We run small assembly and test benches where an operator loads, sorts and screws down light parts by hand.
We need a miniature six-axis collaborative robot arm to work beside that person. We run and repair the arms ourselves.

1. 200 arms a year.
2. Payload 0.5 kg at the tool flange. Reach 370 mm, measured along the links from the shoulder.
3. Mass no more than 4 kg, as one person carries it from bench to bench.
4. Return to a taught point within ±0.02 mm.
5. The first five joints turn a full turn each way, as far as the bench leaves room. The tool turns without end. Every joint reaches 135°/s, the last three 250°/s.
6. Our benches have four M6 threads on an 80 mm circle and two 5 mm dowels 85 mm apart, midway between the threads. The foot stays within 110 mm square.
7. Our tools have four M3 screws on a 35 mm circle, a 20 h8 spigot under 2 mm long and a 3 mm pin 18 mm from the centre. They need eight contacts in two rows of four at 2.54 mm pitch, centred 14.3 mm out and a quarter turn from the pin, with 24 V at 0.25 A, live while the tool turns.
8. Supply is 48 V DC, 240 W at most. Control comes by EtherCAT on a four-pole M8 cable. The stop button's two dry contacts come on another such cable.
9. Without power the arm holds its pose and load, yet a trapped person can push it away. It stops when it meets somebody.
10. IP54, with no cable outside the arm to catch on.
11. A failed joint can be exchanged in our workshop with hand tools. Few kinds of joint to keep as spares.
12. The maker is a precision machine shop that assembles by hand. It has no casting or moulding tools.

---

**What half a kilo at 370 mm asks**

The worst load comes with the arm stretched close to level. I set the links at 185.5, 108 and 77.2 mm, which add up to 370.7. The elbow sits a quarter turn round on the upper tube and the first wrist an eighth on the forearm, so their sideways steps count too: 77.2 + 77.2 × 0.707 = 132 mm. The flange stands 52.7 mm to the side of the last link. The load can therefore lie √(293.5² + 132²) + √(77.2² + 52.7²) = 415 mm from the shoulder axis. Bending the elbow by about 27° adds some 12 mm, or 2% on the shoulder's load.

With estimated masses for each section, the shoulder (J2) holds (1.07×0.085 + 0.58×0.27 + 0.43×0.32 + 0.43×0.39 + 0.59×0.41) × 9.81 = 7.8 N m. The last term is flange and load. The elbow (J3) holds 3.0 N m by the same sum, and J4 about 0.9. J5 and J6 need less, as long as the load sits close to the flange.

The base (J1) lifts nothing. It swings about 0.3 kg m², so reaching 180°/s in 0.2 s takes 0.3 × 3.14 / 0.2 = 4.7 N m. Its bearing also carries about 8 N m of tilt.

**Links that pass beside each other**

An elbow in a fork is compact and loads its bearings evenly. But both links then lie in one plane and meet well short of a full turn. I set each link beside the last instead. Every joint is a T: a barrel that holds the drive, and a stub that carries the neighbour. The forearm runs 77.2 mm beside the upper tube, which leaves 31 mm between their Ø46 collars.

The price is the sideways lever on the bearings. The arm can also still strike itself or the bench in some poses: the upper arm is 185.5 mm long and the shoulder only 95 mm high. The controller has to keep such poses out.

**Two joint sizes**

One size for all six joints would be the simplest spare. But a large joint weighs about 0.28 kg more than a small one. Four more of them would add 1.1 kg and raise the shoulder's load to about 11 N m, above its 10 N m rating. So J1 and J2 are Ø55, and J3 to J6 are Ø45.

**A gear without play**

A planetary gear with 3 arcminutes of play would let the flange wander 415 × 0.00087 = 0.36 mm. I use strain wave sets of 100:1 with hollow frameless motors.

| | J1, J2 | J3 to J6 |
|---|---|---|
| Motor, rated | 0.22 N m | 0.07 N m |
| At the joint, through 70% | 15 N m | 4.9 N m |
| Gear, rated | 10 N m | 3.5 N m |
| Joint, peak | 19 N m | 8 N m |
| Most held | 7.8 N m | 3.0 N m |

The elbow has the thinnest margin, 0.5 N m. A long tool therefore costs payload.

One crossed roller bearing, 8 mm wide, takes tilt, thrust and radial load at each output. A ring nut clamps bearing, gear case, circular spline and bearing carrier against one shoulder in the housing.

**Angle, stop and push-away**

Each joint reads both motor and output angle. At 20 bits, one step of the output is 415 × 2π / 1,048,576 = 0.002 mm at the flange. Two opposed read heads cancel the output disc's run-out.

A pin brake would stop a motor turning at 324 × 100 / 6 = 5,400 rpm with a blow through the gear, and it could not slip. Spring-applied disc brakes hold 13 and 5.5 N m at the joint, above the 7.8 and 3.0 needed. They slip below the peak torque. At the stretched flange that takes 13 / 0.415 = 31 N to 19 / 0.415 = 46 N, besides the arm's weight. At the elbow, 185.5 mm out, it takes 70 to 102 N. If that proves too much for a trapped person, the shoulder's brake must be made weaker.

Contact with a person is found from motor current. That saves a torque sensor in each joint, but gear friction blurs the reading. The controller therefore caps speed and torque beside a person. Two processors on each drive board watch the cap, each by its own encoder and current reading, and either can cut the joint's power, so no single fault lifts it. Its values are still to be set before release, where measured forces on any part of the body the arm can strike or trap stay within ISO/TS 15066; this may cost cycle time.

**Wires through six axes**

Slip rings in every joint would end all twisting. But a capsule that fits the wire tube's Ø6 bore carries 1 A on four circuits, and the bus into J1 carries 5 A on eight wires. So loose, greased PTFE wires run along the first five axes and fill a quarter of the tube. Only J6, which must turn without end, has a slip ring, and that feeds just the tool.

A full turn shears a 0.05 mm strand by 0.025 × 2π / 69 = 0.2%. This is more twist than robot cable is normally rated for, and it is the design's least certain point.

The stop contacts run at 24 V and 10 mA at most, so swapping the two M8 cables does no harm.

**Tubes, bend and foot**

The upper tube is 6061-T6, Ø45 with a 2 mm wall. The 19 N m peak stresses it by 19,000 × 22.5 / 62,600 = 7 MPa. The forearm sleeve is bored out to the same wall between its spigots, as a straight bore would add some 35 g. The elbow bend has a centre radius of 31.2 mm on Ø45, too tight to bend from tube, so it is milled.

Links join by spigots and rings of eight radial screws. At J1's peak each screw takes 19 / (8 × 0.025) = 95 N. The rings can be set in 45° steps.

**Shapes for a lathe and a mill**

At 200 arms there are 400 large and 800 small joint parts of most kinds. Without casting tools, the housings are milled from billet and bored on the lathe. Nearly everything inside is round and turned:

- J6's hub and all hub nuts in stainless 303, for threads and seal track
- the other hubs, ring nuts, gear cases and carriers in 7075-T6, for low weight, thin walls and small threads
- shafts in 42CrMo4, with ground journals
- caps in acetal

In stainless, the hubs of J1 to J5 and the ring nuts would weigh 0.66 kg; 7075-T6 saves 0.66 × (1 − 2.8 / 8.0) = 0.43 kg. The cup screws' threads in the large hubs strip at about π × 3 × 6 × 0.8 × 300 = 14,000 N and in the small ones at 8,700 N, while the screws themselves break at 6,100 and 4,100 N. The ring screws hold in the tubes' softer 6061-T6 as well: the M2 threads strip at about π × 2 × 2.9 × 0.8 × 200 = 2,900 N, and the screws break at 2,500 N at most. The dowel holes are no weaker either, as 7075-T6 yields at about 480 MPa and stainless 303 at 240. These hubs' seal tracks are hard-anodised against wear, and the ring nuts are anodised so that they don't seize in the housings.

Boards, gaskets, cable bridges and cup washers are flat. Gears, motors, brakes, bearings, encoders, seals and connectors are bought.

**Building and swapping a joint**

Hub, bearing, gear and rotor are built as a cartridge on the bench. It slides into a housing that already holds stator, brake and rear bearing. The ring nut is turned by a socket that passes over the hub, and a pressed band covers its slots. Code discs, board and wires go in from behind.

The finished joints are screwed together from the foot outward. Each bus has a plug that passes whole through the next housing's channel or the foot's bore, so a joint comes away without soldering. The stator is bonded in, however, so a burnt winding costs a housing too.

**Against the brief**

1. Volume: no part made in the shop needs a mould or die, but the hours that 200 arms a year take there are still to be worked out.
2. Reach: met, 370.7 mm against 370. Payload: not yet shown for 0.5 kg with its centre within 50 mm of the flange. The elbow then holds up to 3.0 + 0.5 × 9.81 × 0.05 = 3.2 N m of its 3.5, so this sum must be redone with weighed sections.
3. Mass: open; the estimate is about 3.91 kg against 4. With stainless hubs and ring nuts and a straight bore in the forearm sleeve, the parts would weigh 4.28 kg. As built they weigh 4.28 − 0.43 − 0.04 = 3.81 kg, and wires, board components and grease add some 0.1 kg. A finished arm is still to be weighed, as 0.09 kg is little to spare on an estimate.
4. Repeatability: to be tested; the encoder step is 0.002 mm.
5. Turning: met in the joints, with J6 endless; wire life at full twist is to be tested. The drives reach the speeds, 154°/s at the slowest and 288°/s at the slowest wrist joint, but whether the cap beside a person leaves 135 and 250°/s is to be tested. There are no hard stops, so the entry board must remember each joint's turn.
6. Bench: met, Ø95 foot with matching holes.
7. Tool: met for the places of screws, pin and eight contacts, which lie 0.4 mm below the face. The Ø20 recess has no tolerance in the model yet and needs one from 20 mm upward, to take the h8 spigot. The 24 V supply under load is to be tested.
8. Supply: 48 V met, power to be tested. At rated torque and full speed on all joints the gears take 126 W / 0.7 = 180 W, which leaves 60 W for motor losses, boards and tool. All six at peak would ask about 380 W, so the controller must stagger them. EtherCAT and stop sockets: met.
9. Holding: met, 13 against 7.8 N m and 5.5 against 3.0. Push-away and stopping on contact: to be tested.
10. IP54: to be tested; lip seals, O-rings, gaskets and sealant close the seams. All arm wiring is inside: met.
11. Repair: met for the exchange, two joint sizes parted by screws, though J6 has its own hub and slip ring; the time it takes is to be tested. Few kinds of spare: open, as each joint but J6 brings its bus, with 118 mm free in J1, 136 in J2, 206 in J3 and 112 in J4 and J5. Whether one length can serve each size must be worked out.
12. Maker: met, with machined parts and bench assembly.

design.py (build123d, millimetres) builds the pieces and their assembly, and ends with product, the parts list, where each made piece names the folder of its shop programs. Its other words: bodies: what moves as one, the first standing still; joins: how the copies of a body hold; joints: a tree, each at 0 in the pose drawn; stops: copies that meet at the end of a range; couples: gears, screws, belts and cables; order: each copy with the way it comes from, and how far; show: about six seconds of the product at work; stands: false if it is held, hung or bolted down; mounted: what a wall, door or bench holds; carries: the load of its use; yearly: how many are made in a year; spec: the ratings, loads, sizes and flows of such a product; drives: what moves each axis; tools: tool points with their payload; harnesses: wires and cables with their ends, holds and runs, cut to length; tolerances: datums, sizes and fits that matter, by piece. Part 1 of 3:

FILE: design.py
import math
from collections import namedtuple

from build123d import *


# ---------------------------------------------------------------- skeleton
SHOULDER_HEIGHT = 95
SHOULDER_OFFSET = 84.5
UPPER_ARM = 185.5
FOREARM = 108
WRIST_STEP = 77.2
TOOL_FACE = 52.7
POSE = (-97, -30, -7, 98, -107, 180)  # J1 to J6, from stretched upright
FOOT_TURN = 138
# The screw rings go together in steps of 45 degrees. With both of these at 0, the same pieces give J2, J3 and J4 parallel.
ELBOW_CLOCKING = -90
WRIST_CLOCKING = -45

# ---------------------------------------------------------------- fits and screws
EDGE = 0.3  # lead-in and edge break
FINE_EDGE = 0.2  # edge break at the outside's seams and low steps
SLIP = 0.02  # play of a located fit, off the shaft
BOND = 0.04  # play of a bonded seat
RING_PRESS, BAND_PRESS, SEAL_PRESS = 0.01, 0.09, 0.2  # interference of ball bearing rings, of the bands and of the lip seals
RUN_GAP = 0.3  # beside band and ring nut, where the cartridge's tolerances add up
PITCH = {2: 0.4, 2.5: 0.45, 3: 0.5, 4: 0.7}
CLEAR = {2: 2.2, 2.5: 2.7, 3: 3.2}
FINE = 0.75  # pitch of the ring nuts and the small caps
FINEST = 0.5  # pitch of the hub nuts and the code discs' hubs
DOWEL_ROOM = 0.5  # reamed under a pressed pin
RING_SCREWS = 8
RING_START = 180 / RING_SCREWS
HEAD_SUNK, SINK_OVER = 0.2, 0.25  # a countersunk head lies so far under the surface, and its cone runs on so far above it

# ---------------------------------------------------------------- common to both sizes of joint
RATIO = 100
BLEND = 3
STUB_UNDER = 0.4  # the stub is this much thinner than the barrel
TRIM_CORD, TRIM_GROOVE, TRIM_LAND = 1.5, 1.8, 0.5  # the ring round the stub's root, its groove, and from there to the socket's floor
CAP_H, CAP_BEVEL, CAP_ROOF, CAP_BORE = 8, 2.5, 1.6, 38
CAP_SPIGOT, CAP_THREAD = 2.7, 3.3
CAP_SCREW_R, CAP_SCREW_ANGLES = 22.5, (30, 150, 210, 330)
CORD, CORD_GROOVE = 1, 1.4  # the cap's O-ring
SQUEEZED = 0.8  # share of its thickness that a static seal keeps
SCREW_SEAL_SEAT = 4.8  # for an O-ring round each cap screw
BAND_PROUD, BAND_BEVEL = 0.75, 0.4
LOCK_Z, LOCK_SPOT, LOCK_SUNK = -31, 6.2, 1.3
VENT_HEAD, VENT_SUNK, VENT_PROUD = 8, 0.5, 1.2
VENT_THREAD, VENT_L = 4, 3.5
ROLLER_W = 8
NUT_LIP, NUT_THREAD, NUT_RELIEF = 1.6, 4.5, 1.5
NUT_SLOTS, NUT_SLOT, NUT_SLOT_ROUND = 8, 4, 1.05  # for a castellated socket that passes over the hub: 125 N a flank at 26 N m
HUB_NUT_T = 2
SEAL_W = 1.5
WASHER_T = 1  # on the cup's boss
CUP_DOWEL_ANGLES = (30, 210)
CUP_DOWEL_PLAY, CUP_DOWEL_ZONE = 0.05, 0.02  # room in the cup, which its pilot alone centres, and the position tolerance in the hub
GEAR_SCREWS = 6
SPLINE_SPIGOTS, STACK_RELIEF = (1.5, 0.9), 0.1  # into gear case and carrier; only the gear case fits the housing's bore
CAM_HUB_D, CAM_HUB_L, CAM_FLAT, SET_SCREW_L, SET_SCREW_ANGLES = 19.2, 5, 5.5, 4, (0, 90)  # wave generator's hub, on two flats
CARRIER_T, CARRIER_FLOOR, HEAD_FLOOR = 3.2, 1.8, 1.4  # at the rim, under the bearing and under the screws' heads
END_WINDING = 2.2
JOURNAL, BEARING_OD, BEARING_W = 15, 21, 4  # 6702
REAR_JOURNAL = JOURNAL - SLIP / 2  # slides into its bearing, which the motor's code disc then clamps
BEARING_LIP = 19.4  # bore of the shoulders that bear on its outer ring
WAVE_H = 0.6
TUBE_OD, TUBE_ID = 7, 6
PILOT_ID, PILOT_OD, PILOT_W = 8, 12, 3.5  # MR128
CAM_SEAT, ROTOR_SEAT, COLLAR, NECK, SHAFT_BORE = 12, 17, 19, 16.4, 8.6
SQUARE, COLLAR_BEVEL = 17, 0.5  # across the collar's four flats, which drive the brake disc, and their lead-in
BRAKE_D, BRAKE_PILOT, BRAKE_ROOM, BRAKE_NOTCH = 35, 1.5, 27.4, 14.3  # outside, seat's depth, inside, and radius of the wire notches' floors
BRAKE_PLATE, BRAKE_DISC, BRAKE_HUB, AIR_GAP = 1, 1.2, 21.6, 0.1
BRAKE_LUG, BRAKE_LUG_ANGLES = 3, (45, 225)  # key the armature
BRAKE_SCREW_R, BRAKE_SCREW_ANGLES, BRAKE_SCREW_L, BRAKE_THREAD = 15.6, (90, 260), 10, 5
CHAMBER = 40  # the room for encoders and board
BOARD_D, BOARD_T, BOARD_BORE, BOARD_SLOT, HEAD_H = 39, 1.6, 7, 2.4, 1.5  # the slot lets the board come off past the wires
PAD_R, PAD_W, PAD_ROOT = 16.6, 5, 3.2
POST_ANGLES, BOARD_SCREW_ANGLE, BOARD_DOWEL_ANGLES = (60, 300), 180, (45, 315)
PAD_ANGLES = (*POST_ANGLES, BOARD_SCREW_ANGLE)
BOARD_DOWEL, BOARD_DOWEL_SEAT, BOARD_DOWEL_SUNK = (2.5, 6), 2.48, 4
POST_H, POST_STUD, POST_THREAD, POST_FLATS = 5, 5, 3.5, 4  # the standoffs that hold the board down and carry the cable bridge
BRIDGE_T, BRIDGE_BAR, BRIDGE_FORK = 1.6, 5.4, 10
GROMMET_SEAT, GROMMET_MOUTH, GROMMET_X, BUNDLE = 6.5, 5.2, 14.5, 3
LEAD_ANGLE, LEAD_R, LEAD_SLOT = 130, 16.5, (11, 6.4)  # way of the motor and brake leads and their plugs
CHANNEL_W, CHANNEL_FLOOR = 12, 13.8  # way of the bus and its plug from the stub
PAD_THREAD, CAP_SCREW_THREAD, COVER_THREAD = 4.2, 6.2, 6  # depths
TRACKS, TRACK_H = (11.1, 7.3), 1.2  # radii of the motor's and the output's code track, and their height over the shaft's end


class Size:
    """One size of joint. Its z runs along the axis toward the cap, its x along the stub, from where the two cross."""

    def __init__(self, **sizes):
        self.__dict__.update(sizes)
        self.r = self.d / 2
        self.stub_r = self.r - STUB_UNDER / 2
        self.bore = self.d - 5  # gear bore and stub socket
        self.thread = self.d - 3
        self.seal_bore = self.d - 2.3  # squeezes the cap's greased O-ring by 0.15
        self.rear = self.back - CAP_H
        self.floor = self.stub - self.socket_depth
        self.trim_bore, self.trim_x = self.d - 2 * TRIM_CORD, self.floor - TRIM_LAND - TRIM_GROOVE
        self.seam = self.stub - self.step  # where the next link begins
        self.hub_face = self.seam - self.socket_depth
        self.hub_ring = self.ring - self.step
        self.roller_z = self.seam + 2
        self.nut_face = self.roller_z - NUT_LIP
        self.nut_od, self.nut_root = self.d - 1, self.thread - 1.1
        self.seal_id, self.seal_od = self.roller_id + 3, self.roller_id + 10
        self.clamp_z = self.roller_z + ROLLER_W
        self.hub_nut_flats, self.hub_nut_od = 1.2 * self.roller_id, self.roller_id + 7
        self.cup_z = self.clamp_z + HUB_NUT_T
        self.washer_z = self.cup_z + self.boss_t
        self.dowel_z = self.washer_z - 0.1 - self.boss_dowel[1]
        self.spline_z = self.cup_z + self.cup_depth
        self.carrier_z = self.spline_z + self.spline_w
        self.front_bearing = self.carrier_z + CARRIER_FLOOR
        self.stack_z = self.carrier_z + CARRIER_T + 3
        self.stack_end = self.stack_z + self.stack
        self.shaft_tip = self.spline_z - CAM_HUB_L
        self.brake_z = self.stack_end + END_WINDING + 0.5
        self.armature_z = self.brake_z + BRAKE_PLATE + BRAKE_DISC + AIR_GAP
        self.flats_z, self.collar_end = self.brake_z - 0.4, self.armature_z + 0.5
        self.bulkhead = self.brake_z + self.brake_l
        self.slot_floor = self.stack_end - 1.5 if self.motor < CHAMBER else self.bulkhead - BRAKE_PILOT - 0.5
        self.rear_bearing = self.bulkhead + 0.3
        self.deck = self.rear_bearing + 5.5  # rear face of the bulkhead
        self.shaft_thread, self.shaft_end = self.rear_bearing + BEARING_W - EDGE, self.deck + 1.6
        self.tube_z, self.tube_end = self.roller_z + 1, self.shaft_end + 3.2
        self.board_z = self.deck + 6.3
        self.bridge_z = self.board_z + BOARD_T + POST_H
        self.channel = (self.stack_end + 8.5, self.deck - 2.5)
        self.hollow, self.hollow_floor = self.bore - 14, self.r - 0.5


LARGE = Size(name="Large", d=55, front=-44, back=46, stub=38, ring=34, socket_depth=8, step=SHOULDER_OFFSET, vent=11.5, screw=2.5, screw_l=6,
             roller_id=25, roller_od=41, nose=43.6, cup_room=38,
             gear_pd=35.6, cup_depth=17.5, spline_w=6, spline_pcd=44, spline_screw=3,
             boss=23, boss_t=3, boss_bore=11, boss_pcd=17, boss_screw=3, boss_screw_l=10, boss_dowel=(3, 8),
             motor=48, stack=8, air_gap_d=31, slots=18, poles=20, brake_l=9.3)
SMALL = Size(name="Small", d=45, front=-43, back=35.3, stub=31.2, ring=28.1, socket_depth=6.2, step=WRIST_STEP, vent=1.5, screw=2, screw_l=5,
             roller_id=20, roller_od=36, nose=38.6, cup_room=30.4,
             gear_pd=28, cup_depth=12, spline_w=5, spline_pcd=35, spline_screw=2.5,
             boss=19, boss_t=2.4, boss_bore=9, boss_pcd=14, boss_screw=2.5, boss_screw_l=8, boss_dowel=(2, 6),
             motor=38, stack=6, air_gap_d=24, slots=12, poles=14, brake_l=7.3)
SPLINE_SCREW_L = 12

# ---------------------------------------------------------------- foot; mates with a bench drilled 4 x M6 on PCD 80
FOOT_D, FOOT_RIM, FOOT_TOP_D = 95, 7.5, 55.6
FOOT_H = SHOULDER_HEIGHT + LARGE.seam
FOOT_KNEE, FOOT_ROUND, FOOT_FLANK = (45.1, 14), 10, 100
FOOT_SCREW_R = 28
FOOT_PCD, FOOT_HOLE = 80, 6.6
DOWEL_SPAN, DOWEL_D, DOWEL_DEPTH = 85, 5, 6
POCKET_WALL, POCKET_ROUND, POCKET_FLOOR, POCKET_BEVEL = 22, 6.3, 9.5, 0.6  # room for an ISO 7089 washer
PANEL_Y, PANEL_W, PANEL_BEVEL = -31.5, 38.5, 0.4
INLET_AT, INLET_THREAD = (6, 16.5), (16, 1)
SOCKETS_AT, SOCKET_THREAD = ((-11, 23.2), (-11, 10.2)), (10, 0.75)
CONNECTOR_L = 6.5  # behind the panel
COVER_W, COVER_FRONT, COVER_CENTRE, COVER_ROUND = 58, -28, 8.5, 10
COVER_T, GASKET_T, GASKET_W, COVER_PLAY = 3, 1, 1.5, 0.2
COVER_SEAT = COVER_T + COVER_PLAY  # the cover is screwed down on metal, clear of the bench
GASKET_SEAT = COVER_SEAT + SQUEEZED * GASKET_T
COVER_SCREWS = ((0, 33.2), (-25, 10), (25, 10), (-25, -15), (25, -15))
BAY_W, BAY_FRONT, BAY_ROUND, BAY_H, FOOT_BORE = 42, -26, 6.5, 31, 25
ENTRY_SIZE, ENTRY_CENTRE, ENTRY_SPACER = (40, 40), 6, 3
ENTRY_SCREWS, ENTRY_GROMMET = ((-16.5, -10.5), (16.5, -10.5), (0, 21.5)), (0, -9.5)
RESISTOR_AT, RESISTOR_SIZE, RESISTOR_EAR = (11, -20), (16, 10.4, 3.2), 3.2  # TO-220 on the bay's ceiling: its screw, body, and end beyond the screw

# ---------------------------------------------------------------- tubes and bend
FLARE = (39.4, 44, 5.5)  # from and to, measured from J2, and radius
COLLAR_D, COLLAR_FROM, COLLAR_W = 46, 1.4, 3.6
UPPER_BORE, SPIGOT_BORE = 41, 34
BEND_R = SMALL.stub
BEND_BORES = ((32, 19.5), (26, 24.5), (20, 29.5))  # diameter and depth, from both ends

TOOL_PCD, TOOL_THREAD, TOOL_RECESS, TOOL_RECESS_DEPTH = 35, 6, 20, 2
TOOL_DOWEL_AT, TOOL_DOWEL, TOOL_DOWEL_DEPTH = (0, 18), 3, 3.5
FLANGE_PCD, FLANGE_SPOT, FLANGE_SUNK = 25.5, 4.2, 2.1
FLANGE_ANGLES = range(45, 360, 45)
PORT_X, PORT_SIZE, PORT_ROUND, PORT_PITCH = 14.3, (7, 13.5), 3, 2.54
PORT_FIELD, PORT_STEP = (2 * PORT_PITCH, 4 * PORT_PITCH), 0.3
PORT_SUNK = 0.4  # the contacts lie so far under the flange's face, clear of a flat tool plate
TOOL_LAND_D, TOOL_LAND_H, TOOL_BEVEL = 40, 0.3, 1.3
MARK_AT, MARK_D, MARK_DEPTH = (14, -8.3), 2, 0.3
TOOL_HUB_D, TOOL_HUB_FACE = 30, -49
TONGUE_T, TONGUE_LAP, TONGUE_ROOT, TONGUE_BLANK, TONGUE_RECESS = 1.8, 2.1, 3.2, 41, 0.8  # the hub's tongue shuts the bed behind the port and keys the flange
TOOL_BOARD_D, TOOL_BOARD_T, TOOL_BOARD_LAP, TOOL_BOARD_WAIST = 19.6, 0.8, 0.6, 3.3
TOOL_GASKET = (0.2, 1.2)  # from and to, measured from the board's edge
TOOL_BED = TOOL_HUB_FACE - TOOL_BOARD_T - 0.15  # the board stays clear of the hub
TOOL_GASKET_SEAT = TOOL_HUB_FACE - SQUEEZED * GASKET_T

FOOTED = (Align.CENTER, Align.CENTER, Align.MIN)
HUNG = (Align.CENTER, Align.CENTER, Align.MAX)
Bow = namedtuple("Bow", "r z radius")  # a corner of an outline that is reached by an arc


# ================================================================ sketches and features that several pieces share
def polar(r, angle):
    return r * math.cos(math.radians(angle)), r * math.sin(math.radians(angle))


def circle_of(pcd, count, start=0):
    return [polar(pcd / 2, start + k * 360 / count) for k in range(count)]


def spots(r, angles):
    return [polar(r, angle) for angle in angles]


def at_height(z, places=((0, 0),)):
    return [Pos(x, y, z) for x, y in places]


def half_section(*corners):
    """The face that a round piece is revolved from. A corner is (r, z), (r, z, chamfer) or a Bow."""
    points = []
    for before, corner, after in zip((corners[-1], *corners), corners, (*corners[1:], corners[0])):
        if len(corner) == 2 or isinstance(corner, Bow):
            points.append(corner)
        else:
            at = Vector(corner[:2])
            points += [tuple(at + (Vector(other[:2]) - at).normalized() * corner[2])[:2] for other in (before, after)]
    with BuildSketch(Plane.XZ) as section:
        with BuildLine():
            for a, b in zip(points, points[1:] + points[:1]):
                if isinstance(b, Bow):
                    RadiusArc(a[:2], b[:2], b.radius)
                else:
                    Line(a[:2], b[:2])
        make_face()
    return section.sketch


def ring_section(bore, outside, z0, z1, edge=0):
    return half_section(*[(r, z, edge) if edge else (r, z) for r, z in ((bore / 2, z0), (outside / 2, z0), (outside / 2, z1), (bore / 2, z1))])


def screw_ring(r, z):
    """Eight places round the z axis, each with its own z pointing outward."""
    return [Rot(0, 0, RING_START + k * 360 / RING_SCREWS) * Pos(r, 0, z) * Rot(0, 90, 0) for k in range(RING_SCREWS)]


def stub_screws(j):
    return [Rot(0, 90, 0) * place for place in screw_ring(j.stub_r - HEAD_SUNK, j.ring)]


def foot_screws():
    return screw_ring(FOOT_SCREW_R, SHOULDER_HEIGHT + LARGE.hub_ring)


def bend_ends():
    """The bend's two end faces, z pointing out: toward J3, and toward the forearm."""
    return Pos(0, 0, BEND_R), Pos(BEND_R, 0, 0) * Rot(0, 90, 0)


def bend_screws():
    return [end * place for end in bend_ends() for place in screw_ring(SMALL.stub_r - HEAD_SUNK, SMALL.ring - SMALL.stub)]


def on_side(r, z):
    """A place on a housing's +y side, its z pointing outward."""
    return Pos(0, r, z) * Rot(-90, 0, 0)


def on_panel(x, z):
    return Pos(x, PANEL_Y, z) * Rot(90, 0, 0)


def tap_drill_depth(d, depth):
    return depth + 2 * PITCH[d]


def blind_thread(d, depth):
    """A tapped blind hole from z = 0 down, with its tap drill's run-on and point."""
    core, floor = (d - PITCH[d]) / 2, -tap_drill_depth(d, depth)
    with BuildPart() as hole:
        revolve(half_section((0, 0.2), (d / 2, 0.2), (d / 2, -depth), (core, -depth), (core, floor), (0, floor - 0.6 * core)), Axis.Z)
    return hole.part


def dowel_hole(d, depth):
    """A reamed blind hole from z = 0 up, with its drill's run-on and point."""
    core = d / 2 - 0.1
    with BuildPart() as hole:
        revolve(half_section((0, 0), (d / 2, 0), (d / 2, depth), (core, depth), (core, depth + 0.6), (0, depth + 0.6 + 0.6 * core)), Axis.Z)
    return hole.part


def dowel_seat(d, depth):
    """The same from z = 0 down, for a pin that goes so deep."""
    return Rot(180, 0, 0) * dowel_hole(d, depth + DOWEL_ROOM)


def countersunk(d, depth):
    """The seat of an ISO 10642 head whose top lies at z = 0, and its clearance hole."""
    rim, hole_r = 1.12 * d, CLEAR[d] / 2
    with BuildPart() as hole:
        revolve(half_section((0, 4), (rim + SINK_OVER, 4), (rim + SINK_OVER, SINK_OVER), (hole_r, hole_r - rim), (hole_r, -depth), (0, -depth)), Axis.Z)
    return hole.part


def socket_bore(j):
    """The socket of a screw ring from z = 0 down, with its lead-in."""
    r = j.bore / 2
    with BuildPart() as bore:
        revolve(half_section((0, 0.2), (r + EDGE + 0.2, 0.2), (r, -EDGE), (r, -j.socket_depth), (0, -j.socket_depth)), Axis.Z)
    return bore.part


def d_shape(width, front, corner):
    """The D of the bottom cover and of the bay above it."""
    with BuildSketch() as shape:
        with BuildLine():
            FilletPolyline((-width / 2, COVER_CENTRE), (-width / 2, front), (width / 2, front), (width / 2, COVER_CENTRE), radius=corner)
            CenterArc((0, COVER_CENTRE), width / 2, 0, 180)
        make_face()
    return shape.sketch


# ================================================================ foot
def foot_section():
    floor = FOOT_H - LARGE.socket_depth
    return half_section((FOOT_BORE / 2, 0), (FOOT_D / 2, 0, EDGE), (FOOT_D / 2, FOOT_RIM), Bow(*FOOT_KNEE, -FOOT_ROUND),
                        Bow(FOOT_TOP_D / 2, FOOT_H - EDGE, FOOT_FLANK), (FOOT_TOP_D / 2 - EDGE, FOOT_H),
                        (LARGE.bore / 2, FOOT_H, EDGE), (LARGE.bore / 2, floor), (FOOT_BORE / 2, floor, 1))


def bolt_pockets():
    with BuildSketch() as pockets:
        with GridLocations(2 * POCKET_WALL + 34, 2 * POCKET_WALL + 34, 2, 2):
            RectangleRounded(34, 34, POCKET_ROUND)
    return pockets.sketch


def cover_recess():
    return d_shape(COVER_W + 2 * COVER_PLAY, COVER_FRONT - COVER_PLAY, COVER_ROUND + COVER_PLAY)


def bay_outline(margin=0):
    return d_shape(BAY_W + 2 * margin, BAY_FRONT - margin, BAY_ROUND + margin)


def gasket_step():
    return bay_outline(GASKET_W + 0.1)


def foot_outside():
    with BuildPart() as body:
        revolve(foot_section(), Axis.Z)
        extrude(Pos(0, 0, POCKET_FLOOR) * bolt_pockets(), FOOT_H, mode=Mode.SUBTRACT)
        chamfer(body.edges(Select.NEW), POCKET_BEVEL)
        with Locations((0, PANEL_Y, -1)):
            Box(PANEL_W, FOOT_D, FOOT_H, align=(Align.CENTER, Align.MAX, Align.MIN), mode=Mode.SUBTRACT)
        chamfer(body.edges(Select.NEW).sort_by(Axis.Z)[:-1], PANEL_BEVEL)  # all but the blunt arch on top
    return body.part


def make_foot():
    with BuildPart() as foot:
        add(foot_outside())
        with PolarLocations(FOOT_PCD / 2, 4, 45):
            Hole(FOOT_HOLE / 2)
        extrude(cover_recess(), COVER_SEAT, dir=(0, 0, 1), mode=Mode.SUBTRACT)
        extrude(gasket_step(), GASKET_SEAT, dir=(0, 0, 1), mode=Mode.SUBTRACT)
        extrude(bay_outline(), BAY_H, dir=(0, 0, 1), mode=Mode.SUBTRACT)
        with Locations(on_panel(*INLET_AT)):
            Hole(INLET_THREAD[0] / 2, 9)
        with Locations(*[on_panel(*at) for at in SOCKETS_AT]):
            Hole(SOCKET_THREAD[0] / 2, 9)
        with PolarLocations(DOWEL_SPAN / 2, 2):
            add(dowel_hole(DOWEL_D, DOWEL_DEPTH), mode=Mode.SUBTRACT)
        with Locations(*[Pos(x, y, COVER_SEAT) * Rot(180, 0, 0) for x, y in COVER_SCREWS]):
            add(blind_thread(3, COVER_THREAD), mode=Mode.SUBTRACT)
        with Locations(*[(x, y, BAY_H) for x, y in ENTRY_SCREWS]):
            Hole(2.5 / 2, FOOT_H - LARGE.socket_depth - BAY_H)
        with Locations((*RESISTOR_AT, BAY_H)):
            Hole(3 / 2, FOOT_H - LARGE.socket_depth - BAY_H)
        with Locations(*foot_screws()):
            add(countersunk(LARGE.screw, 4), mode=Mode.SUBTRACT)
    return foot.part


def make_bottom_cover():
    with BuildPart() as cover:
        extrude(d_shape(COVER_W, COVER_FRONT, COVER_ROUND), COVER_T, dir=(0, 0, 1))
        with Locations(*[Pos(x, y, 0.1) * Rot(180, 0, 0) for x, y in COVER_SCREWS]):
            add(countersunk(3, COVER_T), mode=Mode.SUBTRACT)
    return cover.part


def make_gasket():
    with BuildPart() as gasket:
        extrude(bay_outline(GASKET_W), GASKET_T, dir=(0, 0, 1))
        extrude(bay_outline(), GASKET_T, dir=(0, 0, 1), mode=Mode.SUBTRACT)
    return gasket.part


# ================================================================ housings, caps and bands
def housing_section(j, threaded=True):
    """The barrel: ring nut thread, gear bore, stator seat, brake seat, bulkhead with its bearing seat, board chamber, cap seat."""
    minor = (j.thread - 0.84) / 2
    major = j.thread / 2 if threaded else minor + 0.02
    nut_end, shoulder, lip = j.front + NUT_THREAD + 0.5, j.carrier_z + CARRIER_T, j.rear_bearing + BEARING_W + WAVE_H
    seat, stator, sliding = j.rear - CAP_SPIGOT, (j.motor + BOND) / 2, (BEARING_OD + SLIP) / 2
    cap_end = seat - CAP_THREAD - 0.3
    cap_seat = [(CHAMBER / 2, seat, EDGE)] if j is LARGE else [(CHAMBER / 2, cap_end - 1.5), (minor, cap_end - 1.5), (minor, cap_end), (major, cap_end), (major, seat)]
    return half_section((j.r, j.rear, 0.2), (j.r, j.front, 0.2), (major, j.front), (major, nut_end), (minor, nut_end), (minor, nut_end + 1.5), (j.bore / 2, nut_end + 2.5),
                        (j.bore / 2, shoulder), (stator, shoulder, 0.2), (stator, j.stack_end), (j.motor / 2 - 1, j.stack_end),
                        (j.motor / 2 - 1, j.bulkhead - BRAKE_PILOT), (BRAKE_D / 2, j.bulkhead - BRAKE_PILOT, EDGE), (BRAKE_D / 2, j.bulkhead),
                        (sliding, j.bulkhead, EDGE), (sliding, lip), (BEARING_LIP / 2, lip), (BEARING_LIP / 2, j.board_z), (CHAMBER / 2, j.board_z),
                        *cap_seat, (j.seal_bore / 2, seat), (j.seal_bore / 2, j.rear, EDGE))


def encoder_room():
    """The chamber under the board, less the three pads that carry it."""
    with BuildSketch() as room:
        Circle(CHAMBER / 2 - 0.2 - PAD_ROOT)
        with Locations(*spots(PAD_R, PAD_ANGLES + BOARD_DOWEL_ANGLES)):
            Circle(PAD_W / 2 + PAD_ROOT, mode=Mode.SUBTRACT)
        offset(amount=PAD_ROOT)
    return room.sketch


def lead_slot():
    with BuildSketch() as slot:
        with Locations(polar(LEAD_R, LEAD_ANGLE)):
            SlotOverall(*LEAD_SLOT, rotation=LEAD_ANGLE + 90)
    return slot.sketch


def cable_channel(j):
    with BuildSketch(Plane.YZ.offset(CHANNEL_FLOOR)) as channel:
        with Locations((0, sum(j.channel) / 2)):
            SlotCenterToCenter(j.channel[1] - j.channel[0], CHANNEL_W, rotation=90)
    return channel.sketch


def housing(j):
    with BuildPart() as tee:
        Cylinder(j.r, 2 * j.d, rotation=(0, 0, 180))
        with BuildSketch(Plane.YZ):
            Circle(j.stub_r)
        extrude(amount=j.stub)
        fillet([edge for edge in tee.edges() if edge.geom_type not in (GeomType.CIRCLE, GeomType.LINE)], BLEND)
        split(bisect_by=Plane.XY.offset(j.front))
        split(bisect_by=Plane.XY.offset(j.rear), keep=Keep.BOTTOM)
        with BuildSketch(Plane.XZ):  # all that is turned away inside
            with Locations((0, j.front)):
                Rectangle(j.r, j.rear - j.front, align=(Align.MIN, Align.MIN))
            add(Plane.XZ.to_local_coords(housing_section(j)), mode=Mode.SUBTRACT)
        revolve(axis=Axis.Z, mode=Mode.SUBTRACT)
        # the stub: socket, hollow, cable channel, trim ring's groove and screw ring
        with Locations(Plane.YZ.offset(j.stub)):
            add(socket_bore(j), mode=Mode.SUBTRACT)
            Hole(j.hollow / 2, j.stub - j.hollow_floor)
        extrude(cable_channel(j), j.stub, mode=Mode.SUBTRACT)
        with BuildSketch(Plane.YZ.offset(j.trim_x)):
            Circle(j.r + BLEND)
            Circle(j.trim_bore / 2, mode=Mode.SUBTRACT)
        extrude(amount=TRIM_GROOVE, mode=Mode.SUBTRACT)
        with Locations(*stub_screws(j)):
            add(countersunk(j.screw, 4), mode=Mode.SUBTRACT)
        # behind the bulkhead
        extrude(Pos(0, 0, j.deck) * encoder_room(), j.board_z - j.deck, dir=(0, 0, 1), mode=Mode.SUBTRACT)
        extrude(Pos(0, 0, j.slot_floor) * lead_slot(), j.board_z - j.slot_floor, mode=Mode.SUBTRACT)
        with Locations(*at_height(j.deck, spots(BRAKE_SCREW_R, BRAKE_SCREW_ANGLES))):
            Hole(CLEAR[2] / 2, j.deck - j.bulkhead)
        with Locations(*at_height(j.board_z, spots(PAD_R, BOARD_DOWEL_ANGLES))):
            add(dowel_seat(BOARD_DOWEL_SEAT, BOARD_DOWEL_SUNK), mode=Mode.SUBTRACT)
        with Locations(*[(*polar(PAD_R, angle), j.board_z) for angle in PAD_ANGLES]):
            add(blind_thread(2, PAD_THREAD), mode=Mode.SUBTRACT)
        if j is LARGE:
            with Locations(*[(*polar(CAP_SCREW_R, angle), j.rear - CAP_SPIGOT) for angle in CAP_SCREW_ANGLES]):
                add(blind_thread(2.5, CAP_SCREW_THREAD), mode=Mode.SUBTRACT)
        # the two side fittings
        with Locations(on_side(j.r, LOCK_Z)):
            CounterBoreHole(3.1 / 2, LOCK_SPOT / 2, LOCK_SUNK, 4)
        with Locations(on_side(j.r, j.vent)):
            CounterBoreHole(VENT_THREAD / 2, VENT_HEAD / 2 + 0.1, VENT_SUNK, 7)
    return tee.part


def make_large_housing():
    return housing(LARGE)


def make_small_housing():
    return housing(SMALL)


def cap_section(j):
    spigot, root, seat = j.seal_bore / 2 - 0.05, j.r - 2, j.rear - CAP_SPIGOT
    if j is LARGE:
        end = [(spigot, seat, EDGE), (CAP_BORE / 2, seat, EDGE)]
    else:
        end = [(spigot, seat + 0.3), (j.thread / 2 - 0.5, seat + 0.3), (j.thread / 2 - 0.5, seat - 0.9), (j.thread / 2, seat - 0.9),
               (j.thread / 2, seat - CAP_THREAD, 0.5), (CAP_BORE / 2, seat - CAP_THREAD, EDGE)]
    return half_section((0, j.back), (j.r, j.back, CAP_BEVEL), (j.r, j.rear, 0.2), (root, j.rear), (root, j.rear - CORD_GROOVE), (spigot, j.rear - CORD_GROOVE),
                        *end, (CAP_BORE / 2, j.back - CAP_ROOF), (0, j.back - CAP_ROOF))


def make_large_cap():
    with BuildPart() as cap:
        revolve(cap_section(LARGE), Axis.Z)
        with Locations(*[polar(CAP_SCREW_R, angle) for angle in CAP_SCREW_ANGLES]):
            Hole(CLEAR[2.5] / 2)
            with Locations((0, 0, LARGE.rear - CAP_SPIGOT)):
                Cylinder(SCREW_SEAL_SEAT / 2, SQUEEZED * CORD, align=FOOTED, mode=Mode.SUBTRACT)
    return cap.part


def make_small_cap():
    with BuildPart() as cap:
        revolve(cap_section(SMALL), Axis.Z)
    return cap.part


def band_section(j):
    bore, outside, low = (j.nut_od - BAND_PRESS) / 2, j.r + BAND_PROUD, j.seam + RUN_GAP
    return half_section((bore, low), (outside, low, BAND_BEVEL), (outside, j.front, BAND_BEVEL), (bore, j.front, EDGE))


def band(j):
    with BuildPart() as ring:
        revolve(band_section(j), Axis.Z)
    return ring.part


def make_large_band():
    return band(LARGE)


def make_small_band():
    return band(SMALL)


# ================================================================ links
def collared_end(face, way):
    """Corners of a 45 tube's end, from the barrel over the collar and spigot to the bore; way is +1 for the upper end."""
    spigot, tip = (SMALL.bore - SLIP) / 2, face + way * (SMALL.socket_depth - 0.2)
    near, far = face - way * COLLAR_FROM, face - way * (COLLAR_FROM + COLLAR_W)
    return [(SMALL.r, far), (COLLAR_D / 2, far, FINE_EDGE), (COLLAR_D / 2, near, FINE_EDGE), (SMALL.r, near), (SMALL.r, face, FINE_EDGE),
            (spigot, face), (spigot, tip, 0.5), (SPIGOT_BORE / 2, tip, 0.5)]


def upper_tube_section():
    spigot, tip, top = (LARGE.bore - SLIP) / 2, LARGE.floor + 0.2, UPPER_ARM - SMALL.stub
    return half_section((UPPER_BORE / 2, tip, 0.5), (spigot, tip, 0.5), (spigot, LARGE.stub), (LARGE.r, LARGE.stub, FINE_EDGE),
                        (LARGE.r, FLARE[0] - FINE_EDGE), (LARGE.r - FINE_EDGE, FLARE[0]), Bow(SMALL.r, *FLARE[1:]),
                        *collared_end(top, 1), (SPIGOT_BORE / 2, top - 5), (UPPER_BORE / 2, top - 9))


def make_upper_tube():
    with BuildPart() as tube:
        revolve(upper_tube_section(), Axis.Z)
        with Locations(*screw_ring(LARGE.bore / 2, LARGE.ring)):
            Hole(LARGE.screw / 2, 6)
        with Locations(*screw_ring(SMALL.bore / 2, UPPER_ARM - SMALL.ring)):
            Hole(SMALL.screw / 2, 4)
    return tube.part


def forearm_sleeve_section():
    low, top = SMALL.stub, FOREARM - SMALL.stub
    return half_section(*collared_end(low, -1)[::-1], *collared_end(top, 1), (SPIGOT_BORE / 2, top - 5), (UPPER_BORE / 2, top - 9),
                        (UPPER_BORE / 2, low + 9), (SPIGOT_BORE / 2, low + 5))


def make_forearm_sleeve():
    with BuildPart() as sleeve:
        revolve(forearm_sleeve_section(), Axis.Z)
        with Locations(*screw_ring(SMALL.bore / 2, SMALL.ring), *screw_ring(SMALL.bore / 2, FOREARM - SMALL.ring)):
            Hole(SMALL.screw / 2, 4)
    return sleeve.part


def make_elbow_bend():
    with BuildPart() as bend:
        with BuildSketch(Plane((0, 0, BEND_R), x_dir=(-1, 0, 0), z_dir=(0, 0, 1))):
            Circle(SMALL.r)
        revolve(axis=Axis((BEND_R, 0, BEND_R), (0, -1, 0)), revolution_arc=90)
        chamfer(bend.faces().filter_by(GeomType.PLANE).edges(), FINE_EDGE)
        with Locations(*bend_ends()):
            add(socket_bore(SMALL), mode=Mode.SUBTRACT)
            for d, depth in BEND_BORES:
                Hole(d / 2, depth)
        with Locations(*bend_screws()):
            add(countersunk(SMALL.screw, 3), mode=Mode.SUBTRACT)
    return bend.part


def port_outline(margin=0):
    with BuildSketch() as outline:
        with Locations((PORT_X, 0)):
            RectangleRounded(PORT_SIZE[0] + 2 * margin, PORT_SIZE[1] + 2 * margin, PORT_ROUND + margin)
    return outline.sketch


def keyhole(d, lap, waist, margin):
    """A circle and a lobe that laps the port's window, joined in a rounded waist."""
    with BuildSketch() as outline:
        Circle(d / 2 + waist)
        add(port_outline(lap + waist))
        offset(amount=margin - waist)
    return outline.sketch


def tool_board_outline(margin=0):
    return keyhole(TOOL_BOARD_D, TOOL_BOARD_LAP, TOOL_BOARD_WAIST, margin)


def tool_gasket_step():
    return tool_board_outline(TOOL_GASKET[1] + 0.1)


def tool_hub_outline():
    return keyhole(TOOL_HUB_D, TONGUE_LAP, TONGUE_ROOT, -0.04)


def tongue_seat():
    return keyhole(TOOL_HUB_D, TONGUE_LAP, TONGUE_ROOT, 0)


def tongue_recess():
    return tool_board_outline(-0.4)


def tool_flange_section():
    face, floor, rim = -TOOL_FACE, TOOL_RECESS_DEPTH - TOOL_FACE, TOOL_LAND_H - TOOL_FACE
    return half_section((0, floor), (TOOL_RECESS / 2, floor), (TOOL_RECESS / 2, face, FINE_EDGE), (TOOL_LAND_D / 2 - TOOL_LAND_H, face), (TOOL_LAND_D / 2, rim),
                        (SMALL.r, rim, TOOL_BEVEL), (SMALL.r, SMALL.seam, FINE_EDGE), (TOOL_HUB_D / 2, SMALL.seam, EDGE), (TOOL_HUB_D / 2, TOOL_HUB_FACE), (0, TOOL_HUB_FACE))


def make_tool_flange():
    with BuildPart() as flange:
        revolve(tool_flange_section(), Axis.Z)
        for floor, outline in ((TOOL_HUB_FACE, tongue_seat()), (TOOL_GASKET_SEAT, tool_gasket_step()), (TOOL_BED, tool_board_outline(TOOL_GASKET[0])), (-TOOL_FACE, port_outline())):
            extrude(Pos(0, 0, floor) * outline, SMALL.seam - floor, dir=(0, 0, 1), mode=Mode.SUBTRACT)
        with Locations(*[place * Rot(180, 0, 0) for place in at_height(-TOOL_FACE, circle_of(TOOL_PCD, 4, 45))]):
            CounterBoreHole((3 - PITCH[3]) / 2, 3 / 2, TOOL_THREAD)  # the thread ends inside the flange, so no screw reaches the ring nut
        with Locations(*[Pos(*polar(FLANGE_PCD / 2, angle), -TOOL_FACE) * Rot(180, 0, 0) for angle in FLANGE_ANGLES]):
            CounterBoreHole(CLEAR[2] / 2, FLANGE_SPOT / 2, FLANGE_SUNK)
        with Locations((*TOOL_DOWEL_AT, -TOOL_FACE)):
            add(dowel_hole(TOOL_DOWEL, TOOL_DOWEL_DEPTH), mode=Mode.SUBTRACT)
        with Locations((*MARK_AT, -TOOL_FACE)):
            Hole(MARK_D / 2, MARK_DEPTH)
    return flange.part


def make_tool_gasket():
    with BuildPart() as gasket:
        extrude(tool_board_outline(TOOL_GASKET[1]), GASKET_T, dir=(0, 0, 1))
        extrude(tool_board_outline(TOOL_GASKET[0]), GASKET_T, dir=(0, 0, 1), mode=Mode.SUBTRACT)
    return gasket.part


# ================================================================ inside the joints
def hub_rear(j):
    """Corners of a hub from the seal's track over the bearing seat, the nut's thread and the cup's pilot into the wire tube's seat."""
    journal, pilot, seat = (j.roller_id - SLIP) / 2, (j.boss_bore - SLIP) / 2, (TUBE_OD + BOND) / 2
    return [(j.seal_id / 2, j.seam - 0.1), (j.seal_id / 2, j.roller_z, 0.2), (journal, j.roller_z), (journal, j.cup_z, EDGE), (pilot, j.cup_z),
            (pilot, j.washer_z + 0.6, EDGE), (seat, j.washer_z + 0.6, EDGE), (seat, j.tube_z), (TUBE_ID / 2, j.tube_z)]


def hub_section(j):
    spigot = (j.bore - SLIP) / 2
    return half_section((j.hollow / 2, j.hub_face), (spigot, j.hub_face, 0.5), (spigot, j.seam - 0.1, EDGE), *hub_rear(j),
                        (TUBE_ID / 2, j.roller_z), (TUBE_ID / 2 + 1.5, j.roller_z - 3))


def tool_hub_section():
    j, spigot, tongue, step = SMALL, (TOOL_HUB_D - SLIP) / 2, TOOL_HUB_FACE + TONGUE_T, TOOL_HUB_FACE + 2.2
    return half_section((TOOL_RECESS / 2, TOOL_HUB_FACE), (TONGUE_BLANK / 2, TOOL_HUB_FACE), (TONGUE_BLANK / 2, tongue), (spigot, tongue), (spigot, j.seam - 0.1), *hub_rear(j),
                        (TUBE_ID / 2, j.roller_z, 0.1), (8.5, j.roller_z), (8.5, step), (TOOL_RECESS / 2, step))


def cup_thread_depth(j):
    return j.boss_screw_l - WASHER_T - j.boss_t + 0.8


def ring_thread_depth(j):
    return j.screw_l - 1.3


def cup_holes(j):
    """The threads and dowel holes under the cup."""
    with BuildPart() as holes:
        with Locations(*at_height(j.cup_z, circle_of(j.boss_pcd, GEAR_SCREWS))):
            add(blind_thread(j.boss_screw, cup_thread_depth(j)))
        with Locations(*at_height(j.cup_z, spots(j.boss_pcd / 2, CUP_DOWEL_ANGLES))):
            add(dowel_seat(j.boss_dowel[0], j.cup_z - j.dowel_z))
    return holes.part


def hub(j):
    with BuildPart() as output:
        revolve(hub_section(j), Axis.Z)
        add(cup_holes(j), mode=Mode.SUBTRACT)
        with Locations(*screw_ring(j.bore / 2, j.hub_ring)):
            add(blind_thread(j.screw, ring_thread_depth(j)), mode=Mode.SUBTRACT)
    return output.part


def make_large_hub():
    return hub(LARGE)


def make_small_hub():
    return hub(SMALL)


def make_tool_hub():
    with BuildPart() as output:
        revolve(tool_hub_section(), Axis.Z)
        with BuildSketch(Plane.XY.offset(TOOL_HUB_FACE)):
            Circle(SMALL.r)
            add(tool_hub_outline(), mode=Mode.SUBTRACT)
        extrude(amount=TONGUE_T, mode=Mode.SUBTRACT)
        extrude(Pos(0, 0, TOOL_HUB_FACE) * tongue_recess(), TONGUE_RECESS, dir=(0, 0, 1), mode=Mode.SUBTRACT)
        add(cup_holes(SMALL), mode=Mode.SUBTRACT)
        with Locations(*[(*polar(FLANGE_PCD / 2, angle), TOOL_HUB_FACE) for angle in FLANGE_ANGLES]):
            Hole(2 / 2, 4)
    return output.part


def hub_nut_hexagon(j):
    with BuildSketch(Plane.XY.offset(j.clamp_z)) as hexagon:
        RegularPolygon(j.hub_nut_flats / 2, 6, major_radius=False)
    return hexagon.sketch


def hub_nut_section(j, threaded=True):
    return ring_section(j.roller_id - (0 if threaded else FINEST), j.hub_nut_od, j.clamp_z, j.cup_z)


def hub_nut(j):
    """Clamps the roller bearing's inner ring on the hub's shoulder; the hub's thread runs on under the ring."""
    with BuildPart() as nut:
        revolve(hub_nut_section(j), Axis.Z)
        extrude(hub_nut_hexagon(j), HUB_NUT_T, mode=Mode.INTERSECT)
    return nut.part


def make_large_hub_nut():
    return hub_nut(LARGE)


def make_small_hub_nut():
    return hub_nut(SMALL)


def ring_nut_section(j):
    flange, root, end = j.front - RUN_GAP, j.nut_root / 2, j.front + NUT_THREAD
    return half_section((j.seal_od / 2, j.nut_face), (j.nut_od / 2, j.nut_face, EDGE), (j.nut_od / 2, flange), (root, flange), (root, flange + NUT_RELIEF),
                        (j.thread / 2, flange + NUT_RELIEF), (j.thread / 2, end, 0.5), (j.nose / 2 + 0.1, end, EDGE), (j.nose / 2 + 0.1, j.roller_z), (j.seal_od / 2, j.roller_z, EDGE))


def nut_slots(j):
    with BuildSketch(Plane.XY.offset(j.nut_face)) as slots:
        with PolarLocations(j.nut_root / 2 + 0.05, NUT_SLOTS):
            RectangleRounded(NUT_SLOT, NUT_SLOT, NUT_SLOT_ROUND, align=(Align.MIN, Align.CENTER))
    return slots.sketch


def ring_nut(j):
    with BuildPart() as nut:
        revolve(ring_nut_section(j), Axis.Z)
        extrude(nut_slots(j), j.front - j.nut_face, mode=Mode.SUBTRACT)
    return nut.part


def make_large_ring_nut():
    return ring_nut(LARGE)


def make_small_ring_nut():
    return ring_nut(SMALL)


def gear_case_section(j):
    tip, step, outside = j.roller_z + 0.1, j.front + NUT_THREAD + 0.4, (j.bore - SLIP) / 2
    return half_section((j.roller_od / 2, tip, EDGE), (j.nose / 2, tip, EDGE), (j.nose / 2, step), (outside, step, EDGE), (outside, j.spline_z, EDGE),
                        (j.cup_room / 2, j.spline_z, EDGE), (j.cup_room / 2, j.clamp_z), (j.roller_od / 2, j.clamp_z))


def spline_thread_depth(j):
    return SPLINE_SCREW_L - HEAD_FLOOR - j.spline_w + 0.8


def gear_case(j):
    with BuildPart() as case:
        revolve(gear_case_section(j), Axis.Z)
        with Locations(*[(x, y, j.spline_z) for x, y in circle_of(j.spline_pcd, GEAR_SCREWS)]):
            add(blind_thread(j.spline_screw, spline_thread_depth(j)), mode=Mode.SUBTRACT)
        with Locations(on_side(j.bore / 2, LOCK_Z)):  # key and grease hole
            Hole(3 / 2, 8)
    return case.part


def make_large_gear_case():
    return gear_case(LARGE)


def make_small_gear_case():
    return gear_case(SMALL)


def carrier_section(j):
    outside, back, top, relief = (j.bore - STACK_RELIEF) / 2, j.carrier_z + CARRIER_T, j.front_bearing + BEARING_W, j.carrier_z + SPLINE_SPIGOTS[1] + 0.1
    seat = (BEARING_OD + SLIP) / 2  # only the bearing's inner ring is pressed
    return half_section((BEARING_LIP / 2, relief), (j.cup_room / 2, relief), (j.cup_room / 2, j.carrier_z), (outside, j.carrier_z, 0.2), (outside, back, 0.2),
                        (BEARING_OD / 2 + 1.5, back), (BEARING_OD / 2 + 1.5, top, EDGE), (seat, top, EDGE), (seat, j.front_bearing), (BEARING_LIP / 2, j.front_bearing))


def head_notches(j):
    with BuildSketch(Plane.XY.offset(j.carrier_z + HEAD_FLOOR)) as notches:
        with PolarLocations(j.spline_pcd / 2 + 3, GEAR_SCREWS):
            SlotCenterToCenter(6, 2 * j.spline_screw + 0.2)
    return notches.sketch


def carrier(j):
    with BuildPart() as plate:
        revolve(carrier_section(j), Axis.Z)
        extrude(head_notches(j), CARRIER_T, mode=Mode.SUBTRACT)
        with Locations(*circle_of(j.spline_pcd, GEAR_SCREWS)):
            Hole(CLEAR[j.spline_screw] / 2)
    return plate.part


def make_large_bearing_carrier():
    return carrier(LARGE)


def make_small_bearing_carrier():
    return carrier(SMALL)


def motor_shaft_section(j, to_grind=0):
    """The set screws push the rigid wave generator aside by its play, so its seat is ground with the journals: h6 in the gear set's H7 bore."""
    tip, cam, rotor, seat = j.shaft_tip, j.carrier_z - 0.3, j.front_bearing + BEARING_W, (PILOT_OD - RING_PRESS) / 2
    cam_r, front, rotor_r, rear = (CAM_SEAT + to_grind) / 2, (JOURNAL + RING_PRESS + to_grind) / 2, (ROTOR_SEAT - BOND) / 2, REAR_JOURNAL / 2
    return half_section((SHAFT_BORE / 2, tip), (cam_r, tip, EDGE), (cam_r, cam), (front, cam, EDGE), (front, rotor), (rotor_r, rotor, 0.2), (rotor_r, j.stack_end),
                        (COLLAR / 2, j.stack_end), (COLLAR / 2, j.collar_end, COLLAR_BEVEL), (NECK / 2, j.collar_end), (NECK / 2, j.rear_bearing), (rear, j.rear_bearing),
                        (rear, j.shaft_end, EDGE), (seat, j.shaft_end, EDGE), (seat, j.shaft_end - PILOT_W), (PILOT_OD / 2 - 0.6, j.shaft_end - PILOT_W),
                        (SHAFT_BORE / 2, j.shaft_end - PILOT_W - 0.9))


def set_screws(j):
    return [Rot(0, 0, angle) * Pos(CAM_FLAT + SET_SCREW_L, 0, j.spline_z - CAM_HUB_L / 2) * Rot(0, 90, 0) for angle in SET_SCREW_ANGLES]


def motor_shaft(j):
    with BuildPart() as shaft:
        revolve(motor_shaft_section(j), Axis.Z)
        with Locations(*[Rot(0, 0, angle) * Pos(CAM_FLAT, 0, j.spline_z) for angle in SET_SCREW_ANGLES]):
            Box(2, CAM_SEAT, CAM_HUB_L, align=(Align.MIN, Align.CENTER, Align.MAX), mode=Mode.SUBTRACT)
        with Locations((0, 0, j.flats_z)), PolarLocations(SQUARE / 2, 4):
            Box(2, COLLAR, j.collar_end - j.flats_z, align=(Align.MIN, Align.CENTER, Align.MIN), mode=Mode.SUBTRACT)
    return shaft.part


def make_large_motor_shaft():
    return motor_shaft(LARGE)


def make_small_motor_shaft():
    return motor_shaft(SMALL)


def wire_tube_section(j):
    outside, journal, step = (TUBE_OD - SLIP) / 2, (PILOT_ID - SLIP) / 2, j.shaft_end - PILOT_W - 0.3
    return half_section((TUBE_ID / 2, j.tube_z), (outside, j.tube_z, 0.2), (outside, step - 1), (journal, step), (journal, j.tube_end, EDGE), (TUBE_ID / 2, j.tube_end, 0.15))


def wire_tube(j):
    with BuildPart() as tube:
        revolve(wire_tube_section(j), Axis.Z)
    return tube.part


def make_large_wire_tube():
    return wire_tube(LARGE)


def make_small_wire_tube():
    return wire_tube(SMALL)


def cup_washer(j):
    """It also covers the cup's dowels."""
    with BuildPart() as disc:
        with BuildSketch():
            Circle(j.boss / 2)
            Circle(j.boss_bore / 2 + 0.1, mode=Mode.SUBTRACT)
            with PolarLocations(j.boss_pcd / 2, GEAR_SCREWS):
                Circle(CLEAR[j.boss_screw] / 2 + 0.05, mode=Mode.SUBTRACT)
        extrude(amount=WASHER_T)
    return disc.part


def make_large_cup_washer():
    return cup_washer(LARGE)


def make_small_cup_washer():
    return cup_washer(SMALL)


def make_cable_bridge():
    """Two forks for the bus's grommets, so that its twist and pull go into the housing and not into the board."""
    with BuildPart() as bridge:
        with BuildSketch() as outline:
            with Locations((0, 0), (GROMMET_X, 0)):
                Circle(BRIDGE_FORK / 2)
            Rectangle(GROMMET_X, BRIDGE_FORK, align=(Align.MIN, Align.CENTER))
            with Locations((polar(PAD_R, POST_ANGLES[0])[0], 0)):
                SlotCenterToCenter(math.dist(*spots(PAD_R, POST_ANGLES)), BRIDGE_BAR, rotation=90)
            fillet(outline.vertices().filter_by_position(Axis.X, 1, GROMMET_X - 1).filter_by_position(Axis.Y, -BRIDGE_FORK, BRIDGE_FORK), 1)
            Circle(CAP_BORE / 2 - 0.25, mode=Mode.INTERSECT)
            with Locations(Rot(0, 0, 180), Pos(GROMMET_X, 0)):
                add(grommet_fork(), mode=Mode.SUBTRACT)
            with Locations(*spots(PAD_R, POST_ANGLES)):
                Circle(CLEAR[2] / 2, mode=Mode.SUBTRACT)
        extrude(amount=BRIDGE_T)
    return bridge.part


def grommet_fork():
    """A grommet's seat, open toward +x."""
    with BuildSketch() as fork:
        Circle(GROMMET_SEAT / 2)
        Rectangle(GROMMET_SEAT, GROMMET_MOUTH, align=(Align.MIN, Align.CENTER))
    return fork.sketch


def make_drive_board():
    with BuildPart() as board:
        with BuildSketch():
            Circle(BOARD_D / 2)
            Circle(BOARD_BORE / 2, mode=Mode.SUBTRACT)
            Rectangle(BOARD_D / 2, BOARD_SLOT, align=(Align.MIN, Align.CENTER), mode=Mode.SUBTRACT)
            with Locations((CHANNEL_FLOOR, 0)):
                RectangleRounded(10, CHANNEL_W - 1, 1, align=(Align.MIN, Align.CENTER), mode=Mode.SUBTRACT)
            with Locations(polar(LEAD_R + 3, LEAD_ANGLE)):
                RectangleRounded(10, LEAD_SLOT[0] - 2, 2, rotation=LEAD_ANGLE, mode=Mode.SUBTRACT)
        extrude(amount=BOARD_T)
        with Locations(*spots(PAD_R, PAD_ANGLES)):
            Hole(CLEAR[2] / 2)
        with Locations(*spots(PAD_R, BOARD_DOWEL_ANGLES)):
            Hole(BOARD_DOWEL[0] / 2 + 0.025)
    return board.part

def make_entry_board():
    with BuildPart() as board:
        with BuildSketch() as outline:
            with Locations((0, ENTRY_CENTRE)):
                Rectangle(*ENTRY_SIZE)
            fillet(outline.vertices().group_by(Axis.Y)[-1], 15)
            fillet(outline.vertices().group_by(Axis.Y)[0], 2)
            with Locations(Pos(*ENTRY_GROMMET) * Rot(0, 0, -90)):
                add(grommet_fork(), mode=Mode.SUBTRACT)
        extrude(amount=BOARD_T)
        with Locations(*ENTRY_SCREWS):
            Hole(CLEAR[2.5] / 2)
    return board.part


def make_tool_board():
    with BuildPart() as board:
        extrude(tool_board_outline(), TOOL_BOARD_T, dir=(0, 0, 1))
    return board.part


# ================================================================ bought units and standard parts
def roller_track(j):
    """Radius of the rollers' circle, half the height of their V, and the bearing's middle plane."""
    return (j.roller_id + 7.7) / 2, 2.1, j.roller_z + ROLLER_W / 2


def make_roller_outer_ring(j):
    p, h, mid = roller_track(j)
    with BuildPart() as ring:
        revolve(half_section((p + 0.25, j.roller_z), (j.roller_od / 2, j.roller_z, 0.4), (j.roller_od / 2, j.clamp_z, 0.4), (p + 0.25, j.clamp_z),
                             (p + 0.25, mid + h - 0.22), (p + h + 0.03, mid), (p + 0.25, mid - h + 0.22)), Axis.Z)
    return ring.part


def make_roller_inner_ring(j):
    p, h, mid = roller_track(j)
    with BuildPart() as ring:
        revolve(half_section((j.roller_id / 2, j.roller_z, 0.4), (p - 0.25, j.roller_z), (p - 0.25, mid - h), (p, mid - h), (p + h, mid), (p, mid + h),
                             (p - 0.25, mid + h), (p - 0.25, j.clamp_z), (j.roller_id / 2, j.clamp_z, 0.4)), Axis.Z)
    return ring.part


def make_ball_outer_ring(bore, outside, width):
    land, groove = (bore + 3 * outside) / 8, (outside - bore) / 20
    with BuildPart() as ring:
        revolve(half_section((land, 0), (outside / 2, 0, 0.2), (outside / 2, width, 0.2), (land, width), (land, width / 2 + groove), (land + groove, width / 2), (land, width / 2 - groove)), Axis.Z)
    return ring.part


def make_ball_inner_ring(bore, outside, width):
    land, shield, groove = (3 * bore + outside) / 8, (bore + 3 * outside) / 8 - 0.03, (outside - bore) / 20
    with BuildPart() as ring:  # with balls, cage and seals
        revolve(half_section((bore / 2, 0, 0.2), (land, 0), (land, 0.3), (shield, 0.3), (shield, width / 2 - groove), (shield + groove, width / 2), (shield, width / 2 + groove),
                             (shield, width - 0.3), (land, width - 0.3), (land, width), (bore / 2, width, 0.2)), Axis.Z)
    return ring.part


def make_lip_seal(j):
    low, top, rim = j.nut_face, j.nut_face + SEAL_W, (j.seal_od + SEAL_PRESS) / 2
    with BuildPart() as seal:
        revolve(half_section((rim, low), (rim, top), (j.seal_od / 2 - 0.8, top), (j.seal_od / 2 - 0.8, low + 0.6), (j.seal_id / 2 + 1, low + 0.6),
                             (j.seal_id / 2 - 0.1, top - 0.2), (j.seal_id / 2 - 0.1, top - 0.7), (j.seal_id / 2 + 0.8, low)), Axis.Z)
    return seal.part


def make_circular_spline(j):
    with BuildPart() as ring:
        revolve(ring_section(j.gear_pd + 0.06, j.bore - STACK_RELIEF, j.spline_z, j.carrier_z, EDGE), Axis.Z)
        revolve(ring_section(j.gear_pd + 1, j.cup_room - SLIP / 2, j.spline_z - SPLINE_SPIGOTS[0], j.carrier_z + SPLINE_SPIGOTS[1], 0.15), Axis.Z)
        with PolarLocations(j.spline_pcd / 2, GEAR_SCREWS):
            Hole(j.spline_screw / 2 + 0.2)
    return ring.part


def make_flexspline(j):
    r, wall, diaphragm = j.gear_pd / 2 - 0.05, 0.4, j.cup_z + 0.8
    with BuildPart() as cup:
        revolve(half_section((j.boss_bore / 2, j.cup_z), (j.boss / 2, j.cup_z), (j.boss / 2, diaphragm), (r - 0.15, diaphragm, 1.2), (r - 0.15, j.spline_z - 0.4), (r, j.spline_z),
                             (r, j.carrier_z), (r - 0.15 - wall, j.carrier_z), (r - 0.15 - wall, diaphragm + wall, 1), (j.boss / 2, diaphragm + wall),
                             (j.boss / 2, j.washer_z), (j.boss_bore / 2, j.washer_z)), Axis.Z)
        with Locations((0, 0, j.cup_z)), PolarLocations(j.boss_pcd / 2, GEAR_SCREWS):
            Hole(j.boss_screw / 2 + 0.2)
        with Locations(*at_height(j.cup_z, spots(j.boss_pcd / 2, CUP_DOWEL_ANGLES))):
            Hole((j.boss_dowel[0] + CUP_DOWEL_PLAY) / 2)
    return cup.part


def make_wave_generator(j):
    r, top, hub_r = j.gear_pd / 2 - 0.63, j.carrier_z - 0.3, CAM_HUB_D / 2
    with BuildPart() as cam:
        revolve(half_section((CAM_SEAT / 2, j.shaft_tip), (hub_r, j.shaft_tip), (hub_r, j.spline_z), (r, j.spline_z, EDGE), (r, top), (r - 0.8, top), (r - 0.8, top - 1.5),
                             (r - 2.8, top - 1.5), (r - 2.8, top), (CAM_SEAT / 2, top, EDGE)), Axis.Z)
        with Locations(*set_screws(j)):
            Hole(3 / 2, SET_SCREW_L + 1)
    return cam.part


def lead_radius(j):
    return min(LEAD_R + 0.8, j.motor / 2 - 2.8)


def make_stator(j):
    inner, outer = j.air_gap_d / 2 + 1, j.motor / 2 - 1.7
    with BuildPart() as stator:
        revolve(ring_section(j.air_gap_d, j.motor, j.stack_z, j.stack_end, 0.2), Axis.Z)
        with Locations((0, 0, j.stack_z + j.stack / 2)):
            with PolarLocations((inner + outer) / 2, j.slots, LEAD_ANGLE):  # one coil on each tooth
                Box(outer - inner, 0.8 * math.tau * inner / j.slots, j.stack + 2 * END_WINDING)
            with PolarLocations(j.air_gap_d / 2, j.slots, LEAD_ANGLE + 180 / j.slots):
                Box(2, 1, j.stack, mode=Mode.SUBTRACT)
    return stator.part


def make_rotor(j):
    outside = j.air_gap_d - 0.8
    with BuildPart() as rotor:
        revolve(ring_section(ROTOR_SEAT, outside, j.stack_z, j.stack_end, 0.2), Axis.Z)
        with Locations((0, 0, j.stack_z + j.stack / 2)), PolarLocations(outside / 2, j.poles):  # between the magnets
            Box(3, 0.5, j.stack, mode=Mode.SUBTRACT)
    return rotor.part


def make_wave_washer():
    with BuildPart() as washer:  # drawn flat in its room, which the bearings' play widens to 0.8; 1.2 high when free
        revolve(ring_section(18.4, BEARING_OD - 0.4, 0, WAVE_H), Axis.Z)
    return washer.part


def armature_outline(play=0):
    with BuildSketch() as outline:
        Circle(BRAKE_ROOM / 2 - play)
        with Locations(*spots(BRAKE_ROOM / 2, BRAKE_LUG_ANGLES)):
            Circle(BRAKE_LUG / 2 - play)
    return outline.sketch


def make_brake_body(j):
    """Magnet with its coil and springs, shroud and counter plate. The shroud keeps the lining's dust in."""
    with BuildPart() as body:
        revolve(ring_section(NECK + 0.8, BRAKE_D - BOND, j.brake_z, j.bulkhead, EDGE), Axis.Z)
        extrude(Pos(0, 0, j.brake_z + BRAKE_PLATE) * armature_outline(), j.armature_z - j.brake_z, mode=Mode.SUBTRACT)
        with Locations((0, 0, j.brake_z)):
            Cylinder(BRAKE_HUB / 2 + 0.4, BRAKE_PLATE, align=FOOTED, mode=Mode.SUBTRACT)
        with BuildSketch(Plane.XY.offset(j.brake_z)):
            with Locations(*[Rot(0, 0, angle) * Pos(BRAKE_NOTCH, 0) for angle in (0, LEAD_ANGLE)]):
                RectangleRounded(6, LEAD_SLOT[0], 1, align=(Align.MIN, Align.CENTER))
        extrude(amount=j.brake_l, mode=Mode.SUBTRACT)
        with Locations(*at_height(j.bulkhead, spots(BRAKE_SCREW_R, BRAKE_SCREW_ANGLES))):
            add(blind_thread(2, BRAKE_THREAD), mode=Mode.SUBTRACT)
    return body.part
